We run camera crews that film indoors and close to people, and our open-rotor drones aren't safe enough for that work.
We need a guarded four-rotor camera drone that carries a compact cinema camera on top and is flown through a small nose camera.

1. Quantity: 100 a year. Aim for 400 euros a craft for the airframe's parts, without motors, electronics and battery.
2. Payload: 1 kg on a 1/4-20 camera screw. Set by hand from level to 35 degrees up, and movable at least 60 mm fore and aft for balance.
3. Rotors: our stock 6-inch three-blade propellers (152.4 mm), each giving 19 N at 27,000 rpm for 0.25 N m. Total thrust must be at least twice the take-off weight. The frame must carry full thrust with a safety factor of two.
4. Power: our 22.2 V, 4 Ah packs, 45 x 138 x 42 mm and 560 g, with XT60 plugs, changed without tools. Flight time 0.07 h (about four minutes) with the camera, on an average of 1,000 W.
5. Against any flat wall, blade tips stay at least 15 mm away.
6. Size: within 450 x 450 x 300 mm with antennas fitted. Mass: at most 2.0 kg with battery, without camera.
7. In hover, no more than a tenth of the vibration at rotor speed may reach the camera.
8. Nose camera: 20 mm wide, M2 side screws, tilting 0 to 35 degrees.
9. Room for flight boards with 30.5 mm hole squares, a digital video link with two antennas, a satellite receiver, and a supply for the camera at pack voltage, 3 A.
10. Used outdoors in dry weather. It lands on rough ground, with everything but its feet at least 20 mm clear. Parts that take knocks are changed in the field with hand tools.

**Design reasoning**

**What the craft weighs and pulls**

The parts come to 1.86 kg and the leads to about 0.03 kg, so I budget 1.9 kg with the battery and 2.9 kg with the camera, or 28.4 N. Four rotors give 76 N, 2.7 times that. Hover takes 7.1 N a rotor, at 27,000 x √(7.1/19) = 16,500 rpm, or 275 Hz. At full thrust the craft feels 76/2.9 = 26 m/s², so a 1 kg camera presses on its platform with 26 N. I design the mount for 30 N.

Torque goes with thrust: 0.25 N m flat out and 0.25 x 7.1/19 = 0.09 N m in hover. A 2807 outrunner of 1,500 rpm/V, taken at 0.30 peak and 0.15 lasting, covers both without gearing. Its shaft runs in two 4 x 9 x 4 bearings.

**Guarding four rotors without moulded ducts**

A moulded duct round each rotor would add some thrust. It also needs large tools, spread over only 100 craft, and the 400 euro aim rules that out. I build the guard from flat routed sheet instead: a lower ring plate and two upper ones, 2 mm thick and 10 mm apart, with a bore of 157 mm and a ring 8.5 mm wide. That leaves 2.3 mm round the blade tips. It is a fence and not a duct, and I claim no extra thrust for it.

The rotors stand 206 mm apart across the craft, which leaves 49 mm between bores for the body. Fore and aft they stand 158 mm apart, with 5.6 mm between blade tips, and the rings merge at the side.

Outside the rings go four TPU bumpers, in two hands. They reach a radius of 97 mm, so a wall stops 97 - 76.2 = 20.8 mm from the blade tips. Their walls and cells all run vertically, so a two-part mould with a straight pull makes them. Each slides in diagonally between the guard plates and takes two small screws.

**Motors upside down, battery below**

With motors on top, the blades would turn just above the side lobes of the camera's deck and within a few millimetres of the tilt brackets. I hang the motors under a 3 mm main plate. Thrust then presses each motor against the plate and doesn't pull on its screws. The price is height: the pack hangs lowest, so the legs are 62 mm long, which leaves 30 mm under it. The legs are TPU, turned from rod, with one screw each. A foot that catches bends over and spares the guard.

The pack's upper edge lies just under the blades. At 45 mm wide it stays 103 - 22.5 - 76.2 = 4.3 mm outside their circles, and a much wider pack would reach under the tips with almost no gap.

**The plate material is the hard trade**

Except for the main plate, the frame's plates, the hatch and the deck are phenolic laminate, routed without tooling. It suits the price aim, but the arm shows what it would cost there. At the inner pair of cover holes, 56.8 mm from the motor axis, the 13 mm arm has 8.2 mm of width left. Full thrust gives 19 x 56.8 / (8.2 x 3²/6) = 88 MPa. I take the laminate at about 100 MPa in bending, a factor of only 1.1. The spokes to the guard and the covers clamped on the arm share the load, but I don't count on them. No craft flies on phenolic arms: the main plate is cut from carbon-epoxy sheet, which is some five times as strong and costs more. That gives a factor of about 5 x 100/88 = 5.7. Before release its arms must still pass a proof load of twice full thrust.

**A quiet deck for the camera**

Screwed straight to the frame, the camera would take the full 275 Hz. I float a 2 mm deck on nine gel mounts, 4 mm above the main plate. In each, an 8 mm aluminium sleeve fixes how far the gel is squeezed, so the screw can be driven tight. I estimate 60 Hz with 1.2 kg on the deck. The share passed is then 1/((275/60)² - 1) = 5%.

On the deck stand two 6 mm brackets, milled from 6061, with the platform hung between them on 8 mm rails. With the camera at the front of its slide, 82 mm ahead of the pivot, the moment is 30 x 0.082 = 2.5 N m. Pivot screws alone won't hold that: two at 1,000 N clamp, friction 0.15 and a radius of 3 mm give 0.9 N m. So I add a lock screw on each side, in a curved slot 52 mm from the pivot, which gives 2 x 150 x 0.052 = 15.6 N m. The slot's ends are the stops at 0 and 35 degrees. Steel shims keep the anodised faces from rubbing.

The camera screw hangs captive in a stainless slider between two rebated ribs, with 74 mm of travel. It sinks level with the rubber grip pads, so the camera lies flat before the thread is started. The rails are open between pivot and lock, where finger and thumb reach the screw's head.

**Electronics in a 20 mm bay**

Between main and belly plates lies a bay 180 x 79 mm, waisted by the rotor circles. An aluminium plate in its roof carries the speed controller, flight controller and video unit, and sheds the heat of the first and the last. The wall is sintered PA12. Two inlets at the nose and twenty slots facing the rotors let air through. Every lead but the USB extension passes in a notch open to a rim, so the harness is soldered and tested in the open and the wall goes over it.

Three 2.3 mm leads run to each motor in a PA12 channel under the arm. Arm caps, strap guides, receiver tray and antenna holder are printed in PETG, which needs no tools. The nose camera turns on its M2 screws between two cheeks keyed into the plates, and its coaxial lead keeps a loop for the tilt. The flight controller is a board of our own. Motors, speed controller, video unit, antennas, sockets, standoffs and gel are bought.

**Putting it together and keeping it flying**

Main plate first, then motors, stack, leads and bay wall. The nose camera and propellers follow. The long guard screws stand in the lower guard as pins while struts, spacers, upper guards and belly plate are stacked on them, and the stack goes up as one. Bumpers, legs and hatch come next. The brackets are screwed to the rails before the deck, so they stand at the rails' width.

In the field, a leg costs one screw and a bumper three: its own two, and the leg's, whose head stands in the bumper's way. Eight screws open the hatch, and the flight controller faces it. The platform's screws lie under the glued pads, which must be peeled to reach them.

**Check against the brief**

1. Cost: not costed, so the 400 euros aren't shown; the parts have to be priced at 100 craft a year before release. Flat sheet, tool-free prints and phenolic laminate serve it; the bumper moulds, the carbon-epoxy main plate and the rotor grilles work against it.
2. Payload: tilt 0 to 35 degrees by hand, with a hex key for the two lock screws, and slide 74 mm, met. The lock holds on paper; the deck's strength under 30 N is to be tested.
3. Thrust 2.7 times weight: met without the grilles, to be tested with them. Safety factor of two: 5.7 on paper for the carbon-epoxy arm alone, but not shown for the whole frame. The rim round the bay's opening, which takes the arm's load, is only 7.3 mm wide beside the rotors and rebated to 1.5 mm at its inner edge; its stress has to be worked out, and the proof load is still to be passed.
4. Flight time: 22.2 x 4 x 0.8 / 1,000 = 0.071 h with a fifth of the charge left, met on paper without the grilles and to be tested with them. Pack change by straps and plug: met.
5. Wall distance 20.8 mm with the bumper at rest: met. In a hard knock the bumper crushes toward the guard's edge, 10.8 mm from the tips, so that case stays open: the crush may take only 20.8 - 15 = 5.8 mm, and if a test shows more, the bumper needs stiffer cells or a deeper band. The rotors stay open above and below, and at the sides wherever no bumper closes the guard, so a hand can reach the blades. Safe work close to people: missed. Before release each rotor needs a stiff grille over every one of these openings, too fine for a finger. Its gaps to the blades and the pack have to be worked out, and its cost in thrust, flight time and mass tested; all the grilles together may weigh 2.0 - 1.9 = 0.1 kg. The model doesn't have them yet.
6. Size 400 x 376 x 257 mm: met. Mass 1.9 kg: met by estimate without the grilles, to be weighed with them.
7. Vibration about 5%: to be tested.
8. Nose camera 0 to 35 degrees: met.
9. Boards, antennas, receiver and a fused camera socket: met. The socket's pins are live while the pack is plugged in, and can be touched or shorted: it must be changed for one with female contacts.
10. Pack 30 mm and the slack of its straps about 25 mm off the ground, and hand-tool repairs: met. The vents are open, so this is no craft for rain.

One more limit is electrical. The average of 1,000 W draws 1,000/22.2 = 45 A through a 60 A plug, but full thrust takes about 165 A, so the flight controller allows it for only 2 s in 30. The main supply has no fuse, because a blown one would drop the craft.

design.py (build123d, millimetres) builds the pieces and their assembly, and ends with product, the parts list, where each made piece names the folder of its shop programs. Its other words: bodies: what moves as one, the first standing still; joins: how the copies of a body hold; joints: a tree, each at 0 in the pose drawn; holds_by: the pair that keeps a setting, or hand, or load; stops: copies that meet at the end of a range; cables: drawn only; order: each copy with the way it comes from, and how far; show: about six seconds of the product at work; in_place: wound, tied or threaded where it sits; carries: the load of its use; yearly: how many are made in a year; spec: the ratings, loads, sizes and flows of such a product; drives: what moves each axis; tools: tool points with their payload; balances: it walks, flies, swims or balances. Part 1 of 3:

FILE: design.py
"""Guarded six-inch cinema quadcopter: routed plates, inverted motors, a damped deck and a tilting camera platform."""

from functools import cache
from math import atan2, cos, degrees, hypot, radians, sin, sqrt, tan

from build123d import *


# ---- Materials
CARBON, PHENOLIC = "carbon fibre epoxy", "phenolic laminate"  # the main plate's arms carry the thrust
PRINTED, SINTERED = "PETG", "PA12"
SOFT = "TPU"
ALLOY, RUBBER = "aluminium 6061-T6", "rubber EPDM"

# ---- Levels, from the floor up
LEG_H = 62
PLATE_T, MAIN_T = 2, 3
GUARD_GAP, BAY_H, DECK_GAP = 10, 20, 4
Z_LOWER = LEG_H
Z_STRUT = Z_LOWER + PLATE_T
Z_UPPER = Z_STRUT + GUARD_GAP
Z_BELLY = Z_UPPER + PLATE_T
Z_BAY = Z_BELLY + PLATE_T
Z_MAIN = Z_BAY + BAY_H
Z_TOP = Z_MAIN + MAIN_T
Z_DECK = Z_TOP + DECK_GAP
Z_MOUNT = Z_DECK + PLATE_T

# ---- Holes
M2_HOLE, TAPPING_HOLE, M25_HOLE, M3_HOLE, M4_HOLE = 2.2, 2.4, 2.7, 3.2, 4.3
PIVOT_HOLE, BRACKET_HOLE = 4.1, 3.4  # close on the M4 pivot; wide on M3, so that the brackets stand where the rails set them
TAPPING_PILOT, COVER_PILOT, PRESS_NUT_HOLE, LEG_PILOT = 1.7, 1.9, 4.2, 2.3
PRESS_NUT_T, NUT_T = 1.5, 2.4
CORNER_R = 1.6  # usual inside corner of a routed outline

# ---- Rotors and guards
MOTOR_X, MOTOR_Y = 103, 79
ARM_ANGLE = degrees(atan2(MOTOR_Y, MOTOR_X))
BORE_R, GUARD_R, POST_R = 78.5, 87, 83
CORNERS = [(-1, -1), (1, -1), (1, 1), (-1, 1)]
SIDES = (-1, 1)
NOSE_POST, TAIL_POST, WEB_POST, INNER_POST = (38, -130), (30, 118), (135.5, 0), (74.5, 0)
SIDE_POST, END_POST = (MOTOR_X + POST_R, MOTOR_Y), (MOTOR_X, MOTOR_Y + POST_R)
BAY_POSTS = [(35, 26), (16.7, 84.5)]
STANDOFF_D, SPACER_D = 5, 6
WEB_NOTCH_X, WEB_NUB_R, POST_PAD_R = 151, 7.2, 6.5
LEG_AT, LEG_EAR_R = (MOTOR_X, 171.5), 10
NOSE_BAR_Y = (-137.5, -126.5)
TAIL_Y, TAIL_BAR_Y, TAIL_TAB = 123.5, 106, (32, 141)
STRUT_W, STRUT_EYE_R = 8, 5

# ---- Main plate
WINDOW_R, END_ARC_R, HUB_R, HUB_HOLE = 77.2, 86.5, 16, 8
ARM_W, SPOKE_W, MID_SPOKE_W, LINK_W = 13, 8.5, 10, 4.2
SPOKE_HOLES, SPOKE_SWELL_R = (28, 73), 4.6
FLARE = [(40, 27), (74, MID_SPOKE_W / 2)]
NOSE_TIP, NOSE_FLANK, NOSE_NOTCH_Y = (14.6, -117.5), (44, -141.5), -106
MAIN_TAB, MAIN_TAB_HOLE = (22, 134.5), (7, 131)
MOTOR_CIRCLES = (16, 19)  # M3 bolt circles of 22 to 28 mm outrunners
SMA_X, SMA_Y, SMA_HOLE = 19, 114, 6.5  # SMA bulkhead, 1/4-36
XT60_BODY, XT60_CUTOUT, XT60_SCREWS = (15.8, 8), (16.2, 8.4), 20.5  # XT60E-M panel socket
AUX_SOCKET_X, MAIN_SOCKET_Y = -57, 115
LEAD_SLOT_X, LEAD_SLOT = 61, (11.5, 7)
COVER_HOLES, COVER_HOLE_SIDE = (73, 105), 4.3  # along the arm from the centre, and across it

# ---- Electronics bay
SINK_T, SINK, SINK_R, SINK_EAR_R, SINK_PLAY = 1.5, (73, 170), 83, 4, 0.2
OPENING, OPENING_R = (64, 162), 84.5
WALL_OUT, WALL_OUT_R, WALL_IN, WALL_IN_R, WALL_BOSS_R = (79, 180), 80, (70, 166), 84, 5.5
POST_AF, POST_PLAY = 5, 0.3  # hexagon posts, which the wall keeps from turning when the hatch is opened
RIM_GROOVE, NOTCH_W, NOTCH_LIP = (1, 0.6), 5, (1.5, 2)  # width and depth; lead notches, and the thickness and reach of their lips
VENT, VENT_ANGLES, INLET, INLET_X = (5, 12), (6, 12, 18, 24, 30), (4, 12), 7.5  # the rotors draw air from the nose inlets out through the flanks
STACK, SMALL_STACK = 30.5, 20  # flight stack patterns, M3
BELLY_OPENING, BELLY_REBATE = [(28, 28), (13, 77)], (4, 0.8)
BELLY_NOSE_Y, BELLY_TIP_R = -136.5, 5.8
CAMERA_WINDOW_Y, LEAD_NOTCH = (-123.5, -104), (18, 22)
HATCH_R, HATCH_EAR_R = 83.5, 4.5
STRAP_Y, STRAP_W, STRAP_T, STRAP_SLOT_X, STRAP_SLOT = 20.5, 16, 1.2, 24, (3, 19.5)
GUIDE, GUIDE_H, GUIDE_WALL, GUIDE_ROOF, GUIDE_SCREWS, GUIDE_EAR_R = (54, 22.5), 4.4, 1.5, 1.2, (20.2, 27.6), 2.4
GUIDE_RAMP_R = 3  # turns the tip of a new strap
BATTERY, BATTERY_Y, BATTERY_R, BATTERY_PAD, PAD_HOLE = (45, 138, 42), 8, 3, (35, 120, 2), 5
STRAP_BOW, STRAP_TAIL = (42, -24), (-47, -31)  # reach and level of the spare length, from the hatch

# ---- Nose camera
CAMERA_W, CAMERA_H, CAMERA_BODY, LENS_D, LENS_FRONT = 20, 18, (-5, 8.5), 17, -13.5
CAMERA_Y, CAMERA_Z, CAMERA_BEVEL, CAMERA_SEAM_Y = -122.5, Z_BAY + 11, 3, -1.5
CAMERA_SLACK = 7  # depth of the loop that its lead keeps for the tilt
CHEEK_X, CHEEK_SLOT_W = (CAMERA_W + PLATE_T) / 2, 2.3
CHEEK_TOP_SLOT, CHEEK_FOOT_SLOTS = (-110, -99), [(-103, -93), (-134.5, -126)]
CHEEK_REAR_Y, CHEEK_BROW_Y, CHEEK_NOSE_H = -92, -124, 9

# ---- Deck and dampers
DAMPERS = [(-19, -98), (0, -98), (19, -98), (-48.3, -15.2), (48.3, -15.2), (-48.3, 15.2), (48.3, 15.2), (-15, 95.4), (15, 95.4)]
CAP_TURNS = [-90, -70, -105, 180, 0, 215, 0, 90, 105]
CAP_R, CAP_T, CAP_EAR, CAP_EAR_R, CAP_EAR_HOLE = 8.3, 1.5, 9.3, 2.7, 2.5
GEL_D, GEL_NECK_D, SLEEVE_D, SLEEVE_EDGE = 14, 9, 6, 0.2
GEL_WASHER_D, GEL_WASHER_T, GEL_PILOT = 13, 2, 1  # a narrow ring, as soft as the bush, whose neck centres it: the loaded deck rings near 60 Hz, the rotors hover at 275
GEL_SQUEEZE = (0.6, 0.5)  # bush and washer are so much thicker free than the sleeve leaves them; a full climb moves the deck 0.2
SLEEVE_L = DECK_GAP + PLATE_T + GEL_WASHER_T
DECK_EDGE = [(27.3, -108.5, 9), (25.3, -66, 60), (32.5, -41, 18), (56.6, -27, 8), (56.6, -6, 6), (42.5, -6, 5), (42.5, 6, 5), (56.6, 6, 6),
             (56.6, 25, 8), (32, 39, 20), (22, 64, 50), (23.3, 103.6, 8)]  # x, y, corner radius
DECK_WINDOW, DECK_WINDOW_Y = (32, 57), 4.5
DECK_SLOT, DECK_SLOT_PITCH, DECK_SLOT_ROWS = (19, 3.3), 10, (-68.5, -46.5, 49.5, 71.5)

# ---- Tilt mount; heights from the top of the deck
PIVOT_Y, PIVOT_H, PIVOT_BOSS_R = 14, 28.5, 9.5
LOCK_R, LOCK_ANGLE, TILT, TICK_STEP = 52, 22, 35, 5
LOCK_Y, LOCK_H = PIVOT_Y - LOCK_R * cos(radians(LOCK_ANGLE)), PIVOT_H - LOCK_R * sin(radians(LOCK_ANGLE))
BRACKET_X, BRACKET_T, BRACKET_ENDS, POCKET_DEPTH = 22, 6, (-54, 31.5), 2.5
BRACKET_SEATS = [(28, 24), (-10.5, 14), (-50.5, 4)]  # y and height of each screw's seat
UPRIGHT_W, SCALE_W, TICK_W, TICK_DEPTH, POCKET_RIM = 10, 3.3, 0.7, 0.1, 1.5
PLATFORM_H, PLATFORM_T, PLATFORM_W, PLATFORM_ENDS = 40, 3, 43, (-85, 31.5)
UPRIGHT_H = PLATFORM_H + PLATFORM_T + 0.7  # under the grip pads, so that a wide camera lies flat at no tilt
SLIDE_ENDS, SLIDE_SLOT_W, SLIDE_STEP_W, SLIDE_STEP = (-68, 6), 6.6, 9.6, 1.2  # 1/4-20 UNC camera screw
RAIL_T, RAIL_ENDS, RAIL_SCREWS_Y, RAIL_THREAD, RAIL_DRILLED = 8, (-58, 31), (26.5, 2, -23, -53.5), 6.5, 8
RAIL_DEPTH, RAIL_LUG_R, RAIL_LEG_LEAN, RAIL_BLEND_R = 11, 6, 5, 5.5  # open between pivot and lock, where finger and thumb reach the camera screw
SHIM_D, SHIM_T = 8, 0.5  # DIN 988 shims between rails and brackets, so that no anodised faces rub
RAIL_X = BRACKET_X - SHIM_T - RAIL_T / 2
RIB_X, RIB_SCREWS_Y, RIB_END = 10.4, (-70, 7), 4
RIB_W, RIB_H, RIB_HOLE_SIDE, RIB_REBATE = 8, 6, 1, (2, 2.2)  # the rebates are the slider's track
SLIDER_L, SLIDER_T, SLIDER_PLAY = 14, 2, 0.2
SLIDER_W = 2 * (RIB_X - RIB_HOLE_SIDE - RIB_W / 2 + RIB_REBATE[0] - SLIDER_PLAY)
TRIPOD_D, TRIPOD_REACH, TRIPOD_NECK_D = 6.35, 4.5, 4.4  # ISO 1222 tripod screw, 1/4-20 UNC
TRIPOD_COLLAR, TRIPOD_HEAD, TOMMY_D = (10, 8), (24, 6), 3
TRIPOD_FLOAT = TRIPOD_REACH - (RIB_REBATE[1] - SLIDER_T)  # in the slider, which lifts by the rest
SPARE_HOLES_Y = (-72, -81)
PAD_T, PAD_X, PAD_SEAM_Y, PAD_GAP, KNURL_PITCH, KNURL_W, KNURL_DEPTH = 1, (4.9, 21.3), -18, 0.4, 2.4, 0.5, 0.3
M3_SINK_D, M2_SINK_D = 6.72, 4.2

# ---- Bumpers, legs and covers
BUMPER_H, BAND_R, BAND_ANGLES, BAND_WALL = 12, (87.3, 97), (-32, 113), 1.1
CELL_D, CELL_FIRST, CELL_PITCH, CELL_NUMBERS = 7, -27.7, 6.5, [*range(17), 20, 21]
TONGUE_R, BUMPER_SCREW_ANGLES, TONGUE_BOSS_R = 81.5, (-36, 117), 3
TONGUE_H = GUARD_GAP - 0.3
KNUCKLE_R, KNUCKLE_CELL_R, KNUCKLE_CELL_D, KNUCKLE_PITCH, KNUCKLE_SLOT_W = 16.5, 13.4, 3.8, 22, 8
LEG_D, LEG_BASE_D, LEG_TIP_D, LEG_FLARE, LEG_TAPER, LEG_PILOT_DEPTH = 12, 13, 7.5, 7, 12, 16
COVER_L, ARM_CAP_H, ARM_CAP_SEAT, CHANNEL_H, CHANNEL = 39, 4, 2, 6.4, (4.9, 4.6)
PHASE_D = 2.3  # 18 AWG silicone leads, three in a channel
PHASE_PITCH, PHASE_GATHER = 2.4, 3.5  # they leave the motor side by side, and gather over this length before the channel
TRAY, TRAY_X, TRAY_WALL, TRAY_FLOOR, TRAY_BEVEL, TRAY_EARS = (25.5, 24.5, 14), 119.3, 1.5, 8, 5.5, (4, 6)
HOLDER_SCREW, HOLDER_T, DIPOLE_Y, DIPOLE_SPAN, DIPOLE_D, CRADLE, DIPOLE_TIE_X = (5.5, 136.5), 3, 146, 70, 5, (32, 7.4, 6), 12.5  # a 2.4 GHz dipole, behind the body
TAIL_LEAD_Y = 126

# ---- Motor 2807, 1500 rpm/V, and propeller 6 x 4.5 x 3
BELL_D, MOTOR_H, MOTOR_STUD, MOTOR_BASE_T = 33.4, 19.7, 15, 3.5
STATOR_D, STATOR_Z, STATOR_STACK, TEETH, POLES = 28, 7, 7, 12, 14
TOOTH_W, AIR_GAP, MAGNET_T, MAGNET_GAP = 2.2, 0.2, 1.1, 2
YOKE_R = STATOR_D / 2 + AIR_GAP + MAGNET_T  # bore of the bell's steel ring
TUBE_D, BEARING, BEARING_Z = 11, (4, 9, 4), (3, 11.5)
PROP_HUB_D, PROP_HUB_H = 13.5, 8
BLADE = [(5, -3.5, 4, 24, 3), (12, -11, 1.6, 25, 2.4), (21, -16, 0.2, 24, 1.9), (30, -15.5, -0.8, 24, 1.6), (42, -12.6, -0.4, 23, 1.4),
         (56, -8.8, 1.4, 18, 1.1), (68, -5.8, 3.1, 15, 0.9), (74, -4.3, 4, 14, 0.8), (76, -2.4, 3, 14, 0.6)]  # radius, leading edge, trailing edge, pitch angle, thickness
ROTORS = {"front right": ((-1, -1), -1, 233), "front left": ((1, -1), 1, 309), "rear left": ((1, 1), -1, 345), "rear right": ((-1, 1), 1, 137)}  # corner, sense from above, blade angle

# ---- Boards and radio parts
BOARD_T, GROMMET_FLANGES, GROMMET_D, BOARD_HOLE = 1.6, (3, 1.2), 6, 4
FC_SIZE, FC_CORNER_R = 38, 3.5
USB_BODY, USB_FLANGE, USB_MOUTH = (10, 5), (13, 7, 1), (8.4, 2.6, 6.2)  # the extension's socket, USB Type-C
USB_CAP, USB_CAP_GRIP = (11, 6, 5), (13.5, 6.5, 1.5)
FC_SOCKETS = {"speed controller": 5, "video": -6, "satellite": 4.5, "radio": -4.5}  # JST SH: two along the -x edge, two along the +y edge
ESC, VIDEO_UNIT, VIDEO_Y = (41, 44.5), (37.8, 44, 14.4), -49.5
RECEIVER, RECEIVER_AT, CAPACITOR, CAPACITOR_AT = (11, 18, 4), (-12, 55), (10, 20), (13, 30)
Z_SINK = Z_TOP - SINK_T
Z_ESC = Z_SINK - NUT_T - GROMMET_FLANGES[0] - BOARD_T
Z_FC = Z_ESC - sum(GROMMET_FLANGES) - BOARD_T
GAP_PAD, FUSE, FUSE_AT = (23, 38, 5), (4, 10), (-13, 32)
STALK_D, STALK_FOOT, STALK_BEND_R, STALK_LEAN, STALK_TOP, RADOME = 4, 14, 250, 11, 66, (13.5, 16)
RADOME_COLLAR, RADOME_LID, BOOT_D, BOOT_GROOVES, SEAM = (6.5, 1.5), 3, 6.4, (2.5, 4.5, 6.5), 0.3
SLEEVE_ENDS, SLEEVE_BEND_R, SLEEVE_DIVE, LEAD_SLEEVE_D, LEAD_TIE_X = (67.5, 95), 9, 60, 6.5, 85

UP = (Align.CENTER, Align.CENTER, Align.MIN)
DOWN = (Align.CENTER, Align.CENTER, Align.MAX)


def two(*points):
    """Each point on both sides of the centre line."""
    return [(s * x, y) for x, y in points for s in SIDES]


def four(*points):
    """Each point in all four quarters."""
    return [(a * x, b * y) for x, y in points for a, b in CORNERS]


def polar(r, angle, centre=(0, 0)):
    return (centre[0] + r * cos(radians(angle)), centre[1] + r * sin(radians(angle)))


def on_arm(along, across):
    """A point by its distance from the centre along a diagonal arm, and across it."""
    return polar(across, ARM_ANGLE + 90, polar(along, ARM_ANGLE))


def blend(sketch, points, radius):
    """Rounds the corner of the sketch that is nearest to each point."""
    corners = sketch.vertices()
    fillet([corners.sort_by_distance((x, y, 0))[0] for x, y in points], radius)


def circles(points, d, mode=Mode.SUBTRACT):
    with Locations(*points):
        Circle(d / 2, mode=mode)


def slot(a, b, width, mode=Mode.ADD):
    """A round-ended bar between two centres."""
    with Locations(((a[0] + b[0]) / 2, (a[1] + b[1]) / 2)):
        SlotCenterToCenter(hypot(b[0] - a[0], b[1] - a[1]), width, rotation=degrees(atan2(b[1] - a[1], b[0] - a[0])), mode=mode)


def outline(points, mode=Mode.ADD):
    """A polygon at its own coordinates, whichever way round it is listed."""
    turn = sum(a[0] * b[1] - a[1] * b[0] for a, b in zip(points, [*points[1:], points[0]]))
    return Polygon(*(points if turn > 0 else points[::-1]), align=None, mode=mode)


def sector(radii, angles, centre=(0, 0)):
    """A piece of a ring, as a face."""
    with BuildSketch(mode=Mode.PRIVATE) as ring:
        with BuildLine():
            inner, outer = (CenterArc(centre, r, angles[0], angles[1] - angles[0]) for r in radii)
            Line(inner @ 0, outer @ 0)
            Line(inner @ 1, outer @ 1)
        make_face()
    return ring.sketch


MOTORS = four((MOTOR_X, MOTOR_Y))
BAY_SCREWS = four(*BAY_POSTS)
RING_POSTS = four(SIDE_POST, END_POST)
END_POSTS = two(NOSE_POST, TAIL_POST)
BUMPER_SCREWS = [polar(POST_R, a, (MOTOR_X, MOTOR_Y)) for a in BUMPER_SCREW_ANGLES]
COVER_SCREWS = four(*(on_arm(r, s * COVER_HOLE_SIDE) for r in COVER_HOLES for s in SIDES))
STACK_SCREWS = four((STACK / 2, STACK / 2))
GUIDE_HOLES = [(i * GUIDE_SCREWS[0], s * GUIDE_SCREWS[1] / 2) for i in (-1, 0, 1) for s in SIDES]
HATCH_GUIDE_SCREWS = [(x, y + s * STRAP_Y) for s in SIDES for x, y in GUIDE_HOLES]
BRACKET_SCREWS = two(*((BRACKET_X + BRACKET_T / 2, y) for y, _ in BRACKET_SEATS))
PLATFORM_SCREWS = two(*((RAIL_X, y) for y in RAIL_SCREWS_Y), *((RIB_X, y) for y in RIB_SCREWS_Y))
AUX_SOCKET_SCREWS = [(AUX_SOCKET_X + s * XT60_SCREWS / 2, 0) for s in SIDES]
MAIN_SOCKET_SCREWS = two((XT60_SCREWS / 2, MAIN_SOCKET_Y))
TRAY_SCREW = (MOTOR_X, 0)


def motor_bolts(corner, circle):
    """The four screws of a motor, set at 45 degrees to its arm."""
    a, b = corner
    return [(a * x, b * y) for x, y in (polar(circle / 2, ARM_ANGLE + 45 + 90 * k, (MOTOR_X, MOTOR_Y)) for k in range(4))]


def waisted(size, radius, bosses=0.0, mode=Mode.ADD):
    """The bay's plan: a rectangle that the four rotor circles cut into, with or without a round at each post."""
    with BuildSketch(mode=Mode.PRIVATE) as plan:
        Rectangle(*size)
        circles(MOTORS, 2 * radius)
        if bosses:
            circles(BAY_SCREWS, 2 * bosses, mode)
    return plan.sketch


def round_all(sketch, radius):
    """Rounds every corner of the sketch at which two edges meet at an angle."""
    ends = [(e @ t, e % t) for e in sketch.edges() for t in (0, 1)]
    sharp = [v for v in sketch.vertices() if (ways := [w for p, w in ends if (p - Vector(v)).length < 1e-5]) and abs(ways[0].dot(ways[-1])) < 0.999]
    fillet(sharp, radius)


# ======================================================================== routed plates

@cache
def sink_plan(play=0.0):
    with BuildSketch(mode=Mode.PRIVATE) as plan:
        add(waisted((SINK[0] + 2 * play, SINK[1] + 2 * play), SINK_R - play, SINK_EAR_R + play))
        round_all(plan, 2)
    return plan.sketch


@cache
def main_outline():
    hub = (MOTOR_X, MOTOR_Y)
    with BuildSketch(mode=Mode.PRIVATE) as plan:
        # body and end arcs
        for x, y in MOTORS:
            inward = 180 if x > 0 else 0
            way = (1 if y > 0 else -1) * (-1 if x > 0 else 1)
            add(sector((WINDOW_R - 1, END_ARC_R), sorted((inward + way * 25, inward + way * 90)), (x, y)))
        outline([(-FLARE[0][0], NOSE_TIP[1]), (FLARE[0][0], NOSE_TIP[1]), (FLARE[0][0], TAIL_Y), (-FLARE[0][0], TAIL_Y)])
        for s in SIDES:
            outline([(s * NOSE_TIP[0], NOSE_TIP[1]), (s * NOSE_FLANK[0], NOSE_FLANK[1]), (s * NOSE_FLANK[0], NOSE_TIP[1])])
        circles(MOTORS, 2 * WINDOW_R)
        outline(two((MAIN_TAB[0] / 2, TAIL_Y - 1)) + two((MAIN_TAB[0] / 2, MAIN_TAB[1]))[::-1])
        slot((0, NOSE_NOTCH_Y - CAMERA_W / 2 + 1), (0, 2 * NOSE_NOTCH_Y), CAMERA_W - 2, Mode.SUBTRACT)
        # arms, spokes and hubs
        for a, b in CORNERS:
            for start, end, width in (((0, 0), hub, ARM_W), (hub, SIDE_POST, SPOKE_W), (hub, END_POST, SPOKE_W), ((MOTOR_X, 1), hub, LINK_W)):
                slot((a * start[0], b * start[1]), (a * end[0], b * end[1]), width)
        slot(*two(WEB_POST), MID_SPOKE_W)
        outline([*two(FLARE[0]), FLARE[1], (FLARE[1][0], -FLARE[1][1]), *two((FLARE[0][0], -FLARE[0][1]))[::-1], (-FLARE[1][0], -FLARE[1][1]), (-FLARE[1][0], FLARE[1][1])])
        circles(MOTORS, 2 * HUB_R, Mode.ADD)
        circles(four(*(polar(r, a, hub) for r in SPOKE_HOLES for a in (0, 90))), 2 * SPOKE_SWELL_R, Mode.ADD)
        # blends
        blend(plan, four(on_arm(hypot(*hub) - WINDOW_R, ARM_W / 2)), 13)
        blend(plan, four(FLARE[0]), 16)
        blend(plan, four(FLARE[1]), 38)
        blend(plan, four(*((MOTOR_X + s * LINK_W / 2, MID_SPOKE_W / 2) for s in SIDES)), 5)
        blend(plan, four(*(polar(HUB_R, a, hub) for a in (-15, 15, 75, 105, ARM_ANGLE + 156))), 10)
        blend(plan, four(polar(HUB_R, 278, hub)), 6)
        blend(plan, four(polar(HUB_R, 262, hub), polar(HUB_R, ARM_ANGLE + 204, hub)), 4)
        blend(plan, two((MAIN_TAB[0] / 2, TAIL_Y), (MAIN_TAB[0] / 2, MAIN_TAB[1])), 4)
        round_all(plan, CORNER_R)
    return plan.sketch


@cache
def make_main_plate():
    with BuildPart() as plate:
        with BuildSketch() as plan:
            add(main_outline())
            add(waisted(OPENING, OPENING_R, WALL_BOSS_R - 0.5, Mode.SUBTRACT), mode=Mode.SUBTRACT)
            round_all(plan, CORNER_R)
            circles(RING_POSTS + END_POSTS + two(WEB_POST, INNER_POST, MAIN_TAB_HOLE) + BAY_SCREWS + [TRAY_SCREW], M3_HOLE)
            circles(MOTORS, HUB_HOLE)
            for corner in CORNERS:
                for a, b in zip(*(motor_bolts(corner, c) for c in MOTOR_CIRCLES)):
                    slot(a, b, M3_HOLE, Mode.SUBTRACT)
            circles(COVER_SCREWS + four(*(polar(r, a, (MOTOR_X, MOTOR_Y)) for r in SPOKE_HOLES for a in (0, 90))), TAPPING_HOLE)
            circles(DAMPERS, PRESS_NUT_HOLE)
            circles([(i * SMA_X, SMA_Y) for i in (-1, 0, 1)], SMA_HOLE)
            circles(AUX_SOCKET_SCREWS, M25_HOLE)
            with Locations((AUX_SOCKET_X, 0)):
                RectangleRounded(*XT60_CUTOUT, 1.1, mode=Mode.SUBTRACT)
            with Locations((LEAD_SLOT_X, 0)):
                SlotOverall(*LEAD_SLOT, mode=Mode.SUBTRACT)
            cheek_slots([CHEEK_TOP_SLOT])
        extrude(amount=MAIN_T)
        with BuildSketch(Plane.XY.offset(MAIN_T)):  # rebate for the electronics plate
            add(sink_plan(SINK_PLAY))
        extrude(amount=-SINK_T, mode=Mode.SUBTRACT)
    return plate.part


def cheek_slots(spans):
    """The camera's screws draw the cheeks to the inner sides; the room for a thick sheet lies outside."""
    for y0, y1 in spans:
        with Locations(*two((CHEEK_X + (CHEEK_SLOT_W - PLATE_T) / 2 - 0.05, (y0 + y1) / 2))):
            SlotOverall(y1 - y0, CHEEK_SLOT_W, rotation=90, mode=Mode.SUBTRACT)


@cache
def belly_opening(grow=0.0):
    (x0, y0), (x1, y1) = BELLY_OPENING
    with BuildSketch(mode=Mode.PRIVATE) as plan:
        outline([(x0, -y0), (x0, y0), (x1, y1), (-x1, y1), (-x0, y0), (-x0, -y0), (-x1, -y1), (x1, -y1)])
        if grow:
            offset(amount=grow, kind=Kind.INTERSECTION)
        round_all(plan, 5)
    return plan.sketch


@cache
def make_belly_plate():
    """Drawn with the hatch side up."""
    with BuildPart() as plate:
        with BuildSketch() as plan:
            nose, tail = (NOSE_POST[0] + 5, BELLY_NOSE_Y), (TAIL_POST[0] + 5, TAIL_Y)
            outline([(0, BELLY_NOSE_Y), nose, (nose[0], -MOTOR_Y), (INNER_POST[0] + 2, -MOTOR_Y), (INNER_POST[0] + 2, MOTOR_Y), (tail[0], MOTOR_Y), tail, (0, TAIL_Y)])
            mirror(about=Plane.YZ)
            circles(two(INNER_POST), 2 * BELLY_TIP_R, Mode.ADD)
            circles(MOTORS, 2 * BORE_R)
            blend(plan, two(nose, tail), 3.5)
            add(belly_opening(), mode=Mode.SUBTRACT)
            with Locations((0, sum(CAMERA_WINDOW_Y) / 2)):
                Rectangle(CAMERA_W + 0.6, CAMERA_WINDOW_Y[1] - CAMERA_WINDOW_Y[0], mode=Mode.SUBTRACT)
            circles([(0, CAMERA_WINDOW_Y[1] - 1)], CAMERA_W - 7)
            with Locations((0, TAIL_Y)):  # open to the tail, so that the battery leads drop in
                Rectangle(LEAD_NOTCH[0], 2 * LEAD_NOTCH[1], mode=Mode.SUBTRACT)
            round_all(plan, 1.1)
            circles(END_POSTS + two(INNER_POST) + BAY_SCREWS, M3_HOLE)
            cheek_slots(CHEEK_FOOT_SLOTS)
        extrude(amount=PLATE_T)
        with BuildSketch(Plane.XY.offset(PLATE_T)):
            add(belly_opening(BELLY_REBATE[0]))
        extrude(amount=-BELLY_REBATE[1], mode=Mode.SUBTRACT)
    return plate.part


@cache
def guard_rings():
    """The front and rear ring of one side, merged at the web, from the nose post to the tail post."""
    centres = [(MOTOR_X, s * MOTOR_Y) for s in SIDES]
    reach = [degrees(atan2(abs(y) - MOTOR_Y, x - MOTOR_X)) for x, y in (NOSE_POST, TAIL_POST)]
    lean = degrees(atan2(MOTOR_Y, WEB_NOTCH_X - MOTOR_X))
    with BuildSketch(mode=Mode.PRIVATE) as plan:
        add(sector((BORE_R - 1, GUARD_R), (-reach[0], lean + 8), centres[0]))
        add(sector((BORE_R - 1, GUARD_R), (-lean - 8, reach[1]), centres[1]))
        outline([(WEB_NOTCH_X, 0), polar(GUARD_R - 0.5, 21 - lean, centres[1]), WEB_POST, polar(GUARD_R - 0.5, lean - 21, centres[0])])
        circles([WEB_POST], 2 * WEB_NUB_R, Mode.ADD)
        circles([(MOTOR_X, s * END_POST[1]) for s in SIDES], 2 * POST_PAD_R, Mode.ADD)
        circles([NOSE_POST, TAIL_POST], 2 * POST_PAD_R - 3, Mode.ADD)
        circles(centres, 2 * BORE_R)
        blend(plan, [(WEB_NOTCH_X, 0)], 3)
    return plan.sketch


@cache
def make_upper_guard():
    with BuildPart() as guard:
        with BuildSketch() as plan:
            add(guard_rings())
            blend(plan, [(MOTOR_X + a * 5, b * (MOTOR_Y + GUARD_R)) for a, b in CORNERS], 10)
            round_all(plan, CORNER_R)
            circles([p for p in RING_POSTS if p[0] > 0] + [NOSE_POST, TAIL_POST, WEB_POST], M3_HOLE)
            circles([(x, s * y) for x, y in BUMPER_SCREWS for s in SIDES], TAPPING_HOLE)
        extrude(amount=PLATE_T)
    return guard.part


@cache
def make_lower_guard():
    with BuildPart() as guard:
        with BuildSketch() as plan:
            add(guard_rings())
            mirror(about=Plane.YZ)
            for a, b in CORNERS:
                slot((a * MOTOR_X, b * END_POST[1]), (a * MOTOR_X, b * LEG_AT[1]), 2 * LEG_EAR_R)
            outline(two((NOSE_POST[0] + 6, NOSE_BAR_Y[0])) + two((NOSE_POST[0] + 6, NOSE_BAR_Y[1]))[::-1])
            outline([*two((7, TAIL_BAR_Y)), (TAIL_POST[0] + 8, TAIL_POST[1] - 3), *two((TAIL_POST[0] + 8, TAIL_Y))[::-1], (-TAIL_POST[0] - 8, TAIL_POST[1] - 3)])
            outline(two((TAIL_TAB[0] / 2, TAIL_Y - 1)) + two((TAIL_TAB[0] / 2, TAIL_TAB[1]))[::-1])
            circles(MOTORS, 2 * BORE_R)
            blend(plan, four(*((MOTOR_X + s * LEG_EAR_R, MOTOR_Y + GUARD_R) for s in SIDES)), 4)
            blend(plan, two((TAIL_TAB[0] / 2, TAIL_Y), (TAIL_TAB[0] / 2, TAIL_TAB[1])), 4)
            round_all(plan, CORNER_R)
            circles(RING_POSTS + END_POSTS + two(WEB_POST, HOLDER_SCREW) + four(LEG_AT), M3_HOLE)
            circles(four(*BUMPER_SCREWS), TAPPING_HOLE)
            circles(MAIN_SOCKET_SCREWS, M25_HOLE)
            circles([(0, TAIL_LEAD_Y)], 5)
            with Locations((0, MAIN_SOCKET_Y)):
                RectangleRounded(*XT60_CUTOUT, 1.1, mode=Mode.SUBTRACT)
        extrude(amount=PLATE_T)
    return guard.part


@cache
def make_strut():
    ends = two(((WEB_POST[0] - INNER_POST[0]) / 2, 0))
    with BuildPart() as strut:
        with BuildSketch() as plan:
            slot(*ends, STRUT_W)
            circles(ends, 2 * STRUT_EYE_R, Mode.ADD)
            round_all(plan, 5)
            circles(ends, M3_HOLE)
        extrude(amount=PLATE_T)
    return strut.part


@cache
def make_hatch():
    with BuildPart() as hatch:
        with BuildSketch() as plan:
            add(waisted((2 * BAY_POSTS[0][0] + 1, 2 * BAY_POSTS[1][1] + 1), HATCH_R, HATCH_EAR_R))
            round_all(plan, 3)
            circles(BAY_SCREWS, M3_HOLE)
            with Locations(*four((STRAP_SLOT_X, STRAP_Y))):
                RectangleRounded(*STRAP_SLOT, 1.1, mode=Mode.SUBTRACT)
        extrude(amount=PLATE_T)
        with Locations(*((x, y, PLATE_T) for x, y in HATCH_GUIDE_SCREWS)):
            CounterSinkHole(M2_HOLE / 2, M2_SINK_D / 2, counter_sink_angle=90)
    return hatch.part


@cache
def make_deck():
    edge = [(x, y, r) for x, y, r in DECK_EDGE] + [(-x, y, r) for x, y, r in DECK_EDGE[::-1]]
    with BuildPart() as deck:
        with BuildSketch() as plan:
            outline([(x, y) for x, y, _ in edge])
            for x, y, r in DECK_EDGE:
                blend(plan, two((x, y)), r)
            with Locations((0, DECK_WINDOW_Y)):
                RectangleRounded(*DECK_WINDOW, 6, mode=Mode.SUBTRACT)
            with Locations(*((i * DECK_SLOT_PITCH, y) for i in (-1, 0, 1) for y in DECK_SLOT_ROWS)):
                SlotOverall(*DECK_SLOT, rotation=90, mode=Mode.SUBTRACT)
            circles(DAMPERS, GEL_NECK_D)
            circles(BRACKET_SCREWS, PRESS_NUT_HOLE)
        extrude(amount=PLATE_T)
    return deck.part


@cache
def make_damper_cap():
    with BuildPart() as cap:
        with BuildSketch() as plan:
            Circle(CAP_R)
            circles([(CAP_EAR, 0)], 2 * CAP_EAR_R, Mode.ADD)
            round_all(plan, CORNER_R)
            circles([(0, 0)], M3_HOLE)
            circles([(CAP_EAR, 0)], CAP_EAR_HOLE)
        extrude(amount=CAP_T)
    return cap.part


@cache
def make_camera_cheek():
    """Drawn flat: x runs along the craft, y up from the belly plate."""
    tabs = [(*CHEEK_TOP_SLOT, BAY_H, MAIN_T - 0.2), *((*span, 0, 0.2 - PLATE_T) for span in CHEEK_FOOT_SLOTS)]
    clear = CHEEK_SLOT_W / 2 + 0.05  # the slots end round
    with BuildPart() as cheek:
        with BuildSketch() as plan:
            outline([(CHEEK_REAR_Y, 0), (CHEEK_REAR_Y, BAY_H), (CHEEK_BROW_Y, BAY_H), (BELLY_NOSE_Y, CHEEK_NOSE_H), (BELLY_NOSE_Y, 0)])
            blend(plan, [(CHEEK_BROW_Y, BAY_H), (BELLY_NOSE_Y, CHEEK_NOSE_H)], 10)
            for y0, y1, root, height in tabs:
                outline([(y0 + clear, root), (y1 - clear, root), (y1 - clear, root + height), (y0 + clear, root + height)])
                circles([(y0 + clear - 0.8, root), (y1 - clear + 0.8, root)], 1.6)  # reliefs, so that the shoulders seat
            circles([(CAMERA_Y, CAMERA_Z - Z_BAY)], M2_HOLE)
        extrude(amount=PLATE_T)
    return cheek.part


# ======================================================================== aluminium pieces

@cache
def make_electronics_plate():
    with BuildPart() as plate:
        with BuildSketch():
            add(sink_plan())
            circles(BAY_SCREWS + STACK_SCREWS + four((SMALL_STACK / 2, SMALL_STACK / 2)), M3_HOLE + 0.1)
        extrude(amount=SINK_T)
    return plate.part


PIVOT = (PIVOT_Y, PIVOT_H)
SLOT_ANGLES = (180 + LOCK_ANGLE - TILT, 180 + LOCK_ANGLE)
TICK_ANGLES = [SLOT_ANGLES[1] - a for a in range(0, TILT + 1, TICK_STEP)]
TICK_RADII = (LOCK_R + UPRIGHT_W / 2 + 1, LOCK_R + UPRIGHT_W / 2 + SCALE_W - 0.8)


def arc_slot(radius, angles, width, mode=Mode.ADD):
    """A round-ended arc about the pivot."""
    with BuildLine(mode=Mode.PRIVATE) as path:
        CenterArc(PIVOT, radius, angles[0], angles[1] - angles[0])
    SlotArc(path.edges()[0], width, mode=mode)


@cache
def bracket_outline():
    (front, rear), (high, mid, low) = BRACKET_ENDS, BRACKET_SEATS
    neck, dip = (PIVOT_Y - PIVOT_BOSS_R + 0.3, mid[1] + 3.5), (mid[0] - 14, 7)
    with BuildSketch(mode=Mode.PRIVATE) as plan:
        outline([(front, 0), (rear, 0), (rear, high[1]), (PIVOT_Y, high[1]), (neck[0], PIVOT_H), neck, (mid[0] + 4, mid[1]), (mid[0] - 4, mid[1]), dip,
                 (LOCK_Y, LOCK_H + 3), (LOCK_Y - UPRIGHT_W / 2, LOCK_H), (LOCK_Y - UPRIGHT_W / 2, low[1]), (front, low[1])])
        circles([PIVOT], 2 * PIVOT_BOSS_R, Mode.ADD)
        add(sector((LOCK_R - UPRIGHT_W / 2, LOCK_R + UPRIGHT_W / 2 + SCALE_W), (SLOT_ANGLES[0] - 10, SLOT_ANGLES[1] + 3), PIVOT))
        with Locations((LOCK_Y, UPRIGHT_H)):
            Rectangle(3 * UPRIGHT_W, 2 * UPRIGHT_W, align=(Align.CENTER, Align.MIN), mode=Mode.SUBTRACT)
        fillet(plan.vertices().group_by(Axis.Y)[-1], 3)
        blend(plan, [neck, dip], 6)
        blend(plan, [(mid[0] + 4, mid[1])], 3)
        keep = [(front, 0), (rear, 0), (rear, high[1]), (front, low[1]), (mid[0] - 4, mid[1])]
        ends = [(e @ t, e % t) for e in plan.edges() for t in (0, 1)]
        fillet([v for v in plan.vertices() if min(hypot(v.X - x, v.Y - y) for x, y in keep) > 0.1
                and (ways := [w for p, w in ends if (p - Vector(v)).length < 1e-5]) and abs(ways[0].dot(ways[-1])) < 0.999], CORNER_R)
    return plan.sketch


@cache
def bracket_pockets():
    (high, mid, _), rim = BRACKET_SEATS, POCKET_RIM
    with BuildSketch(mode=Mode.PRIVATE) as plan:
        side = PIVOT_BOSS_R - rim
        outline([(mid[0] + 5, rim), (PIVOT_Y + side, rim), (PIVOT_Y + side, PIVOT_H), (PIVOT_Y - side, PIVOT_H), (PIVOT_Y - side, mid[1] + 2), (mid[0] + 5, mid[1] - rim)])
        circles([PIVOT], 2 * side, Mode.ADD)
        outline([(mid[0] - 4, rim), (mid[0] - 4, mid[1] - 2.5), (mid[0] - 13, 6), (mid[0] - 19, 6), (mid[0] - 19, rim)])
        blend(plan, [(PIVOT_Y - side, mid[1] + 2)], 7)
        round_all(plan, CORNER_R)
        circles([PIVOT], 9)  # boss for the pivot washer
    return plan.sketch


@cache
def bracket_ledge():
    """The low step beside the slot, which carries the scale."""
    with BuildSketch(mode=Mode.PRIVATE) as plan:
        add(sector((LOCK_R, LOCK_R + UPRIGHT_W / 2 + SCALE_W + 1), (SLOT_ANGLES[0] - 11, SLOT_ANGLES[1] + 2), PIVOT))
        arc_slot(LOCK_R, SLOT_ANGLES, UPRIGHT_W, Mode.SUBTRACT)
        round_all(plan, CORNER_R)
    return plan.sketch


@cache
def make_tilt_bracket_left():
    """Drawn flat, pockets up: x runs along the craft, y up from the deck."""
    with BuildPart() as bracket:
        with BuildSketch():
            add(bracket_outline())
            circles([PIVOT], PIVOT_HOLE)
            arc_slot(LOCK_R, SLOT_ANGLES, M4_HOLE, Mode.SUBTRACT)
        extrude(amount=BRACKET_T)
        with BuildSketch(Plane.XY.offset(BRACKET_T)):
            add(bracket_pockets())
            add(bracket_ledge())
        extrude(amount=-POCKET_DEPTH, mode=Mode.SUBTRACT)
        with BuildSketch(Plane.XY.offset(BRACKET_T - POCKET_DEPTH)):
            for angle in TICK_ANGLES:
                slot(*(polar(r, angle, PIVOT) for r in TICK_RADII), TICK_W)
        extrude(amount=-TICK_DEPTH, mode=Mode.SUBTRACT)
        with BuildSketch(Plane.XZ):
            circles([(y, BRACKET_T / 2) for y, _ in BRACKET_SEATS], BRACKET_HOLE, Mode.ADD)
        extrude(amount=-PIVOT_H, mode=Mode.SUBTRACT)
    return bracket.part


@cache
def make_tilt_bracket_right():
    left = make_tilt_bracket_left()
    with BuildPart() as bracket:
        mirror(left, about=Plane.YZ)
    return bracket.part


@cache
def make_platform():
    with BuildPart() as platform:
        with BuildSketch():
            with Locations((0, sum(PLATFORM_ENDS) / 2)):
                RectangleRounded(PLATFORM_W, PLATFORM_ENDS[1] - PLATFORM_ENDS[0], 1)
            slot(*((0, y) for y in SLIDE_ENDS), SLIDE_SLOT_W, Mode.SUBTRACT)
            circles(two(*((RAIL_X, y) for y in SPARE_HOLES_Y)), M3_HOLE)
        extrude(amount=PLATFORM_T)
        with BuildSketch(Plane.XY.offset(PLATFORM_T)):
            slot(*((0, y) for y in SLIDE_ENDS), SLIDE_STEP_W)
        extrude(amount=-SLIDE_STEP, mode=Mode.SUBTRACT)
        with Locations(*((x, y, PLATFORM_T) for x, y in PLATFORM_SCREWS)):
            CounterSinkHole(M3_HOLE / 2, M3_SINK_D / 2, counter_sink_angle=90)
    return platform.part


@cache
def rail_outline():
    (front, rear), deep = RAIL_ENDS, PLATFORM_H - RAIL_DEPTH
    hip = (LOCK_Y - RAIL_LEG_LEAN, deep + 3)
    with BuildSketch(mode=Mode.PRIVATE) as plan:
        outline([(front, PLATFORM_H), (rear, PLATFORM_H), (rear, deep), (front, deep)])
        circles([PIVOT], 2 * RAIL_LUG_R, Mode.ADD)
        slot((LOCK_Y, LOCK_H), hip, 2 * RAIL_LUG_R)
        blend(plan, [(y + s * RAIL_LUG_R, deep) for y in (PIVOT_Y, hip[0]) for s in SIDES], RAIL_BLEND_R)
        blend(plan, [(front, deep), (rear, deep)], 2)
    return plan.sketch


@cache
def make_rail():
    """Drawn flat: x runs along the craft, y up from the deck."""
    with BuildPart() as rail:
        with BuildSketch():
            add(rail_outline())
            circles([PIVOT, (LOCK_Y, LOCK_H)], 4)
        extrude(amount=RAIL_T)
        with Locations(Plane((0, PLATFORM_H, RAIL_T / 2), (1, 0, 0), (0, 1, 0))):
            with Locations(*((y, 0) for y in RAIL_SCREWS_Y)):
                Cylinder(1.5, RAIL_THREAD, align=DOWN, mode=Mode.SUBTRACT)
                Cylinder(1.25, RAIL_DRILLED, align=DOWN, mode=Mode.SUBTRACT)
    return rail.part


RIB_L = RIB_SCREWS_Y[1] - RIB_SCREWS_Y[0] + 2 * RIB_END
RIB_HOLES = two((RIB_L / 2 - RIB_END, RIB_HOLE_SIDE))


@cache
def make_rib():
    """Its -y side faces the slot."""
    with BuildPart() as rib:
        with BuildSketch():
            Rectangle(RIB_L, RIB_W)
            circles(RIB_HOLES, 3)
        extrude(amount=RIB_H)
        with Locations((0, -RIB_W / 2, RIB_H)):
            Box(RIB_L, 2 * RIB_REBATE[0], RIB_REBATE[1], align=DOWN, mode=Mode.SUBTRACT)
    return rib.part


@cache
def make_camera_slider():
    """Runs in the ribs, keeps the camera screw captive by its neck, and is its washer."""
    with BuildPart() as slider:
        with BuildSketch() as plan:
            Rectangle(SLIDER_W, SLIDER_L)
            slot((0, 0), (SLIDER_W, 0), TRIPOD_NECK_D + SLIDER_PLAY, Mode.SUBTRACT)
            round_all(plan, 1)
        extrude(amount=SLIDER_T)
    return slider.part


def tube(outside, bore, length, edge=0.0):
    with BuildPart() as part:
        Cylinder(outside / 2, length, align=UP)
        if edge:
            chamfer(part.edges().filter_by(GeomType.CIRCLE), edge)
        Hole(bore / 2)
    return part.part


@cache
def make_damper_sleeve():
    with BuildPart() as sleeve:
        Cylinder(SLEEVE_D / 2, SLEEVE_L, align=UP)
        chamfer(sleeve.edges().filter_by(GeomType.CIRCLE), SLEEVE_EDGE)
        Hole(M3_HOLE / 2)
    return sleeve.part


# ======================================================================== grip pads

PAD_W = PAD_X[1] - PAD_X[0]
FRONT_PAD_L = PAD_SEAM_Y - PLATFORM_ENDS[0] - PAD_GAP
REAR_PAD_L = PLATFORM_ENDS[1] - PAD_SEAM_Y - PAD_GAP


def knurl_lines(length):
    """The crossed grooves of a pad, each from edge to edge."""
    w, l, lines = PAD_W / 2, length / 2, []
    count = int((w + l - 1) / KNURL_PITCH)
    for s in SIDES:
        for k in range(-count, count + 1):
            x0, x1 = max(-w, -l - k * KNURL_PITCH), min(w, l - k * KNURL_PITCH)
            lines.append(((s * x0, x0 + k * KNURL_PITCH), (s * x1, x1 + k * KNURL_PITCH))[::1 if k % 2 else -1])
    return lines


def grip_pad(length):
    lines = knurl_lines(length)
    with BuildPart() as pad:
        Box(PAD_W, length, PAD_T, align=UP)
        with BuildSketch(Plane.XY.offset(PAD_T)):
            with Locations(*(Location(((a[0] + b[0]) / 2, (a[1] + b[1]) / 2), degrees(atan2(b[1] - a[1], b[0] - a[0]))) for a, b in lines)):
                Rectangle(2 * PAD_W, KNURL_W)
        extrude(amount=-KNURL_DEPTH, mode=Mode.SUBTRACT)
    return pad.part


@cache
def make_front_grip_pad():
    return grip_pad(FRONT_PAD_L)


@cache
def make_rear_grip_pad():
    return grip_pad(REAR_PAD_L)


@cache
def make_battery_pad():
    """Stuck on the hatch, clear of its screws: it keeps every pack from sliding."""
    with BuildPart() as pad:
        with BuildSketch():
            RectangleRounded(*BATTERY_PAD[:2], 4)
            circles([(x, y - BATTERY_Y) for x, y in HATCH_GUIDE_SCREWS if x == 0], PAD_HOLE)
        extrude(amount=BATTERY_PAD[2])
    return pad.part


# ======================================================================== bumpers, legs and printed pieces

@cache
def make_bumper_a():
    """About its motor's axis: the side post lies on +x, the leg on +y."""
    (r0, r1), wall = BAND_R, BAND_WALL
    leg, mid = (0, LEG_AT[1] - MOTOR_Y), sum(BAND_R) / 2
    cells = [polar(mid, CELL_FIRST + k * CELL_PITCH) for k in CELL_NUMBERS]
    screws = [polar(POST_R, a) for a in BUMPER_SCREW_ANGLES]
    with BuildPart() as bumper:
        with BuildSketch() as band:
            add(sector(BAND_R, BAND_ANGLES))
            circles([leg], 2 * KNUCKLE_R, Mode.ADD)
            Circle(r0, mode=Mode.SUBTRACT)
            blend(band, [(s * KNUCKLE_R, r1) for s in SIDES], 2)
        extrude(amount=BUMPER_H)
        with BuildSketch():  # the tongue lies between the guard plates
            add(sector((TONGUE_R, r0 + wall), (BAND_ANGLES[0], BAND_ANGLES[1])))
            add(sector((TONGUE_R, POST_R + 2), BUMPER_SCREW_ANGLES))
            circles(screws, 2 * TONGUE_BOSS_R, Mode.ADD)
            for post in (polar(POST_R, 0), polar(POST_R, 90)):  # both notches lie one way, so that it slides off diagonally
                slot(post, polar(12, 225, post), SPACER_D + 0.6, Mode.SUBTRACT)
            circles(screws, TAPPING_PILOT)
        extrude(amount=TONGUE_H)
        with BuildSketch() as voids:  # crush cells, and the voids between them
            for first, last in ((0, 16), (20, 21)):
                add(sector((r0 + wall, r1 - wall), (CELL_FIRST + first * CELL_PITCH, CELL_FIRST + last * CELL_PITCH)))
            circles(cells, CELL_D + 2 * wall)
            round_all(voids, 0.4)
            circles(cells, CELL_D, Mode.ADD)
            circles([polar(KNUCKLE_CELL_R, 90 + k * KNUCKLE_PITCH, leg) for k in range(-3, 4)], KNUCKLE_CELL_D, Mode.ADD)
            slot((0, leg[1] - 0.2), (0, leg[1] + 6), KNUCKLE_SLOT_W)
            for s in SIDES:
                outline([(s * 5.3, leg[1] - 3), (s * 11.5, leg[1] - 3.5), (s * 9.5, leg[1] + 3.5), (s * 5.3, leg[1] + 8)])
        extrude(amount=BUMPER_H, mode=Mode.SUBTRACT)
        with BuildSketch(Plane.XY.offset(TONGUE_H)):  # room for the upper guard's pad
            circles([(0, POST_R)], 2 * POST_PAD_R + 1, Mode.ADD)
            outline([(-11, POST_R), (11, POST_R), (11, GUARD_R - 0.5), (0, POST_R + POST_PAD_R + 0.8), (-11, GUARD_R - 0.5)])
        extrude(amount=BUMPER_H, mode=Mode.SUBTRACT)
    return bumper.part


@cache
def make_bumper_b():
    other = make_bumper_a()
    with BuildPart() as bumper:
        mirror(other, about=Plane.YZ)
    return bumper.part

@cache
def leg_section():
    with BuildSketch(mode=Mode.PRIVATE) as side:
        outline([(0, 0), (LEG_BASE_D / 2, 0), (LEG_D / 2, LEG_FLARE), (LEG_D / 2, LEG_H - LEG_TAPER), (LEG_TIP_D / 2, LEG_H), (0, LEG_H)])
        blend(side, [(LEG_D / 2, LEG_H - LEG_TAPER)], 30)
        blend(side, [(LEG_TIP_D / 2, LEG_H)], 1)
    return side.sketch


@cache
def make_leg():
    """Stands on its root, tip up. A foot that catches bends it over, which spares the guard's ear."""
    with BuildPart() as leg:
        with BuildSketch(Plane.XZ):
            add(leg_section())
        revolve()
        Cylinder(LEG_PILOT / 2, LEG_PILOT_DEPTH, align=UP, mode=Mode.SUBTRACT)  # for a long thread-forming screw
    return leg.part


Z_PHASE = Z_ESC + BOARD_T / 2
PHASE_Y = (9, 11.5, 14)
Z_POWER, POWER_X = Z_ESC - 2.2, 3.6
Z_AUX, AUX_Y, Z_FUSE = Z_BAY + 5, (-1.3, 1.3), Z_SINK - FUSE[0] / 2
Z_COAX, Z_RADIO = Z_BAY + 4, Z_BAY + 7.5
Z_USB = Z_FC - 1.6
Z_SATELLITE = Z_USB + 4.8
END_NOTCHES = {-1: [(0, CAMERA_Z - Z_BAY)], 1: two((POWER_X, Z_POWER - Z_BAY))}  # nose: camera lead; tail: battery and antenna leads


@cache
def make_bay_wall():
    """Every lead lies in a notch that is open to a rim, so the wall goes over a harness that is soldered and tested."""
    side, middle = WALL_OUT[0] / 2, [(a + b) / 2 for a, b in zip((*WALL_OUT, WALL_OUT_R), (*WALL_IN, WALL_IN_R))]
    with BuildPart() as wall:
        with BuildSketch() as plan:
            add(waisted(WALL_OUT, WALL_OUT_R))
            round_all(plan, 5)
            circles(four(BAY_POSTS[0]), 2 * WALL_BOSS_R, Mode.ADD)
            add(waisted(WALL_IN, WALL_IN_R, WALL_BOSS_R, Mode.SUBTRACT), mode=Mode.SUBTRACT)
            round_all(plan, 1)
            with Locations(*BAY_SCREWS):
                RegularPolygon((POST_AF + POST_PLAY) / 2, 6, major_radius=False, mode=Mode.SUBTRACT)
        extrude(amount=BAY_H)
        with BuildSketch():  # groove round the belly rim
            for grow, mode in ((RIM_GROOVE[0], Mode.ADD), (-RIM_GROOVE[0], Mode.SUBTRACT)):
                add(waisted((middle[0] + grow, middle[1] + grow), middle[2] - grow / 2), mode=mode)
            circles(BAY_SCREWS, 2 * WALL_BOSS_R - 2)
        extrude(amount=RIM_GROOVE[1], mode=Mode.SUBTRACT)
        for end, notches in END_NOTCHES.items():  # open to the belly rim, with lips outside
            face = Plane.XZ.offset(-end * WALL_OUT[1] / 2)
            with BuildSketch(face):
                for x, z in notches:
                    slot((x, 0), (x, z), NOTCH_W + 2 * NOTCH_LIP[0])
                Rectangle(WALL_OUT[0], BAY_H, align=(Align.CENTER, Align.MAX), mode=Mode.SUBTRACT)
            extrude(amount=-end * NOTCH_LIP[1])
            with BuildSketch(face):
                for x, z in notches:
                    slot((x, 0), (x, z), NOTCH_W)
            extrude(amount=WALL_OUT[1] - WALL_IN[1], both=True, mode=Mode.SUBTRACT)
        for s, z in ((1, Z_SATELLITE), (-1, Z_AUX)):  # motor leads, and the satellite or payload leads, open to the main plate
            with BuildSketch(Plane.YZ.offset(s * side)):
                with Locations(*two((PHASE_Y[1] + 0.7, BAY_H))):
                    RectangleRounded(4 * PHASE_D + 1, 2 * (Z_MAIN - Z_PHASE) + PHASE_D + 1, 1.5)
                with Locations((0, BAY_H)):
                    RectangleRounded(NOTCH_W + 0.4, 2 * (Z_MAIN - z) + 2.4, 1)
            extrude(amount=WALL_OUT[0] - WALL_IN[0], both=True, mode=Mode.SUBTRACT)
        with BuildSketch(Plane.YZ):  # seat of the USB socket
            with Locations((0, Z_USB - Z_BAY)):
                RectangleRounded(USB_BODY[0] + 0.3, USB_BODY[1] + 0.3, 1.5)
        extrude(amount=WALL_OUT[0], mode=Mode.SUBTRACT)
        with BuildSketch(Plane.XZ):  # air inlets
            with Locations(*two((INLET_X, BAY_H / 2))):
                SlotOverall(*INLET[::-1], rotation=90)
        extrude(amount=WALL_OUT[1], mode=Mode.SUBTRACT)
        for a, b in CORNERS:  # air outlets, each facing its rotor
            ways = [Vector(-a * cos(radians(t)), -b * sin(radians(t))) for t in VENT_ANGLES]
            with BuildSketch(*(Plane(Vector(a * MOTOR_X, b * MOTOR_Y, BAY_H / 2) + way * middle[2], (0, 0, 1), way) for way in ways)):
                SlotOverall(*VENT[::-1])
            extrude(amount=WALL_IN_R - WALL_OUT_R, both=True, mode=Mode.SUBTRACT)
    return wall.part


COVER_BORES = four(((COVER_HOLES[1] - COVER_HOLES[0]) / 2, COVER_HOLE_SIDE))


@cache
def make_arm_cap():
    with BuildPart() as cap:
        Box(COVER_L, ARM_W, ARM_CAP_H, align=UP)
        fillet(cap.edges().filter_by(Axis.X).group_by(Axis.Z)[-1], 3)
        with Locations(*((x, y, ARM_CAP_H) for x, y in COVER_BORES)):
            CounterBoreHole(TAPPING_HOLE / 2, 2.4, ARM_CAP_H - ARM_CAP_SEAT)
    return cap.part


@cache
def make_wire_channel():
    """Lies on its open face."""
    with BuildPart() as channel:
        Box(COVER_L, ARM_W, CHANNEL_H, align=UP)
        fillet(channel.edges().filter_by(Axis.X).group_by(Axis.Z)[-1], 2.5)
        Box(COVER_L, *CHANNEL, align=UP, mode=Mode.SUBTRACT)
        with Locations(*COVER_BORES):
            Cylinder(COVER_PILOT / 2, CHANNEL_H - 0.8, align=UP, mode=Mode.SUBTRACT)
    return channel.part


@cache
def make_strap_guide():
    """Lies on its roof; it closes the bay over a strap's two slots."""
    with BuildPart() as guide:
        with BuildSketch():
            RectangleRounded(*GUIDE, 2.5)
            for x, y in GUIDE_HOLES:
                slot((x, y), (x, y / 2), 2 * GUIDE_EAR_R)
            circles(GUIDE_HOLES, TAPPING_PILOT)
        extrude(amount=GUIDE_H)
        with BuildSketch(Plane.XZ):  # the strap's way, with a ramp over each slot
            with Locations((0, GUIDE_ROOF + GUIDE_H)):
                RectangleRounded(GUIDE[0] - 2 * GUIDE_WALL, 2 * GUIDE_H, GUIDE_RAMP_R)
        extrude(amount=GUIDE[1] / 2 - GUIDE_WALL, both=True, mode=Mode.SUBTRACT)
    return guide.part


@cache
def make_satellite_tray():
    ears = [(x - TRAY_X, 0) for x in (TRAY_SCREW[0], WEB_POST[0])]
    with BuildPart() as tray:
        Box(*TRAY, align=UP)
        chamfer(tray.edges().filter_by(Axis.X).group_by(Axis.Z)[0], TRAY_BEVEL)
        for ear, height in zip(ears, TRAY_EARS):
            with BuildSketch():
                slot(ear, (0, 0), MID_SPOKE_W - 1)
                circles([ear], M3_HOLE + 0.1)
            extrude(amount=height)
        with BuildSketch(Plane.XY.offset(TRAY_FLOOR)):
            Rectangle(TRAY[0] - 2 * TRAY_WALL, TRAY[1] - 2 * TRAY_WALL - 1)
            with Locations((-TRAY[0] / 2, 0)):
                Rectangle(2 * TRAY_WALL + 1, 10)  # gate for the plug
        extrude(amount=TRAY[2], mode=Mode.SUBTRACT)
    return tray.part


@cache
def make_antenna_holder():
    """Lies on the face that meets the tail tab; the dipole's axis is y = 0."""
    screws = two((HOLDER_SCREW[0], HOLDER_SCREW[1] - DIPOLE_Y))
    with BuildPart() as holder:
        with BuildSketch():
            with Locations((0, -7)):
                RectangleRounded(19, 14, 3)
            circles(screws, M3_HOLE + 0.1)
        extrude(amount=HOLDER_T)
        Box(*CRADLE, align=UP)
        with BuildSketch(Plane.YZ):
            circles([(0, CRADLE[2])], DIPOLE_D, Mode.ADD)
        extrude(amount=CRADLE[0], both=True, mode=Mode.SUBTRACT)
        with Locations((0, -CRADLE[1] / 2, CRADLE[2])):
            Box(3, CRADLE[1], 3, mode=Mode.SUBTRACT)  # way for the lead
    return holder.part


@cache
def make_flight_controller():
    with BuildPart() as board:
        with BuildSketch():
            RectangleRounded(FC_SIZE, FC_SIZE, FC_CORNER_R)
            circles(STACK_SCREWS, BOARD_HOLE)
        extrude(amount=BOARD_T)
    return board.part


# ======================================================================== bought: motor and propeller

MOTOR_THREADS = [polar(MOTOR_CIRCLES[1] / 2, 45 + 90 * k) for k in range(4)]


@cache
def make_motor_base():
    """The mounting face is z = 0, the shaft points to +z, and the leads leave along x."""
    with BuildPart() as base:
        with BuildSketch():
            Circle(BELL_D / 2 - 0.7)
            with PolarLocations(BELL_D / 2 - 1.5, 4):
                Circle(7, mode=Mode.SUBTRACT)
            circles(MOTOR_THREADS, 3)
        extrude(amount=MOTOR_BASE_T)
        Cylinder(TUBE_D / 2, BEARING_Z[1] + BEARING[2], align=UP)
        Cylinder(BEARING[1] / 2, BEARING_Z[0] + BEARING[2], align=UP, mode=Mode.SUBTRACT)
        with Locations((0, 0, BEARING_Z[1])):
            Cylinder(BEARING[1] / 2, BEARING[2], align=UP, mode=Mode.SUBTRACT)
        Hole(BEARING[1] / 2 - 0.8)
    return base.part


@cache
def make_motor_stator():
    with BuildPart() as stator:
        with BuildSketch(Plane.XY.offset(STATOR_Z)):
            Circle(STATOR_D / 2)
            with PolarLocations(STATOR_D / 2, TEETH, 180 / TEETH):
                Rectangle(3, 1.5, mode=Mode.SUBTRACT)
            Circle(STATOR_D / 2 - 1, mode=Mode.SUBTRACT)
            with PolarLocations(STATOR_D / 2 - 4.5, TEETH):
                Rectangle(8, TOOTH_W)
            Circle(TUBE_D / 2 + 2)
            Circle(TUBE_D / 2, mode=Mode.SUBTRACT)
        extrude(amount=STATOR_STACK)
    return stator.part


@cache
def make_motor_windings():
    with BuildPart() as windings:
        with Locations((0, 0, STATOR_Z + STATOR_STACK / 2)):
            with PolarLocations(STATOR_D / 2 - 3.8, TEETH):
                Box(4.8, 3.9, STATOR_STACK + 3.6)
        with BuildSketch(Plane.XY.offset(STATOR_Z - 1.8)):  # the wires that join the coils
            Circle(TUBE_D / 2 + 2.8)
            Circle(TUBE_D / 2 + 1.5, mode=Mode.SUBTRACT)
        extrude(amount=1)
        add(make_motor_stator(), mode=Mode.SUBTRACT)
    return windings.part
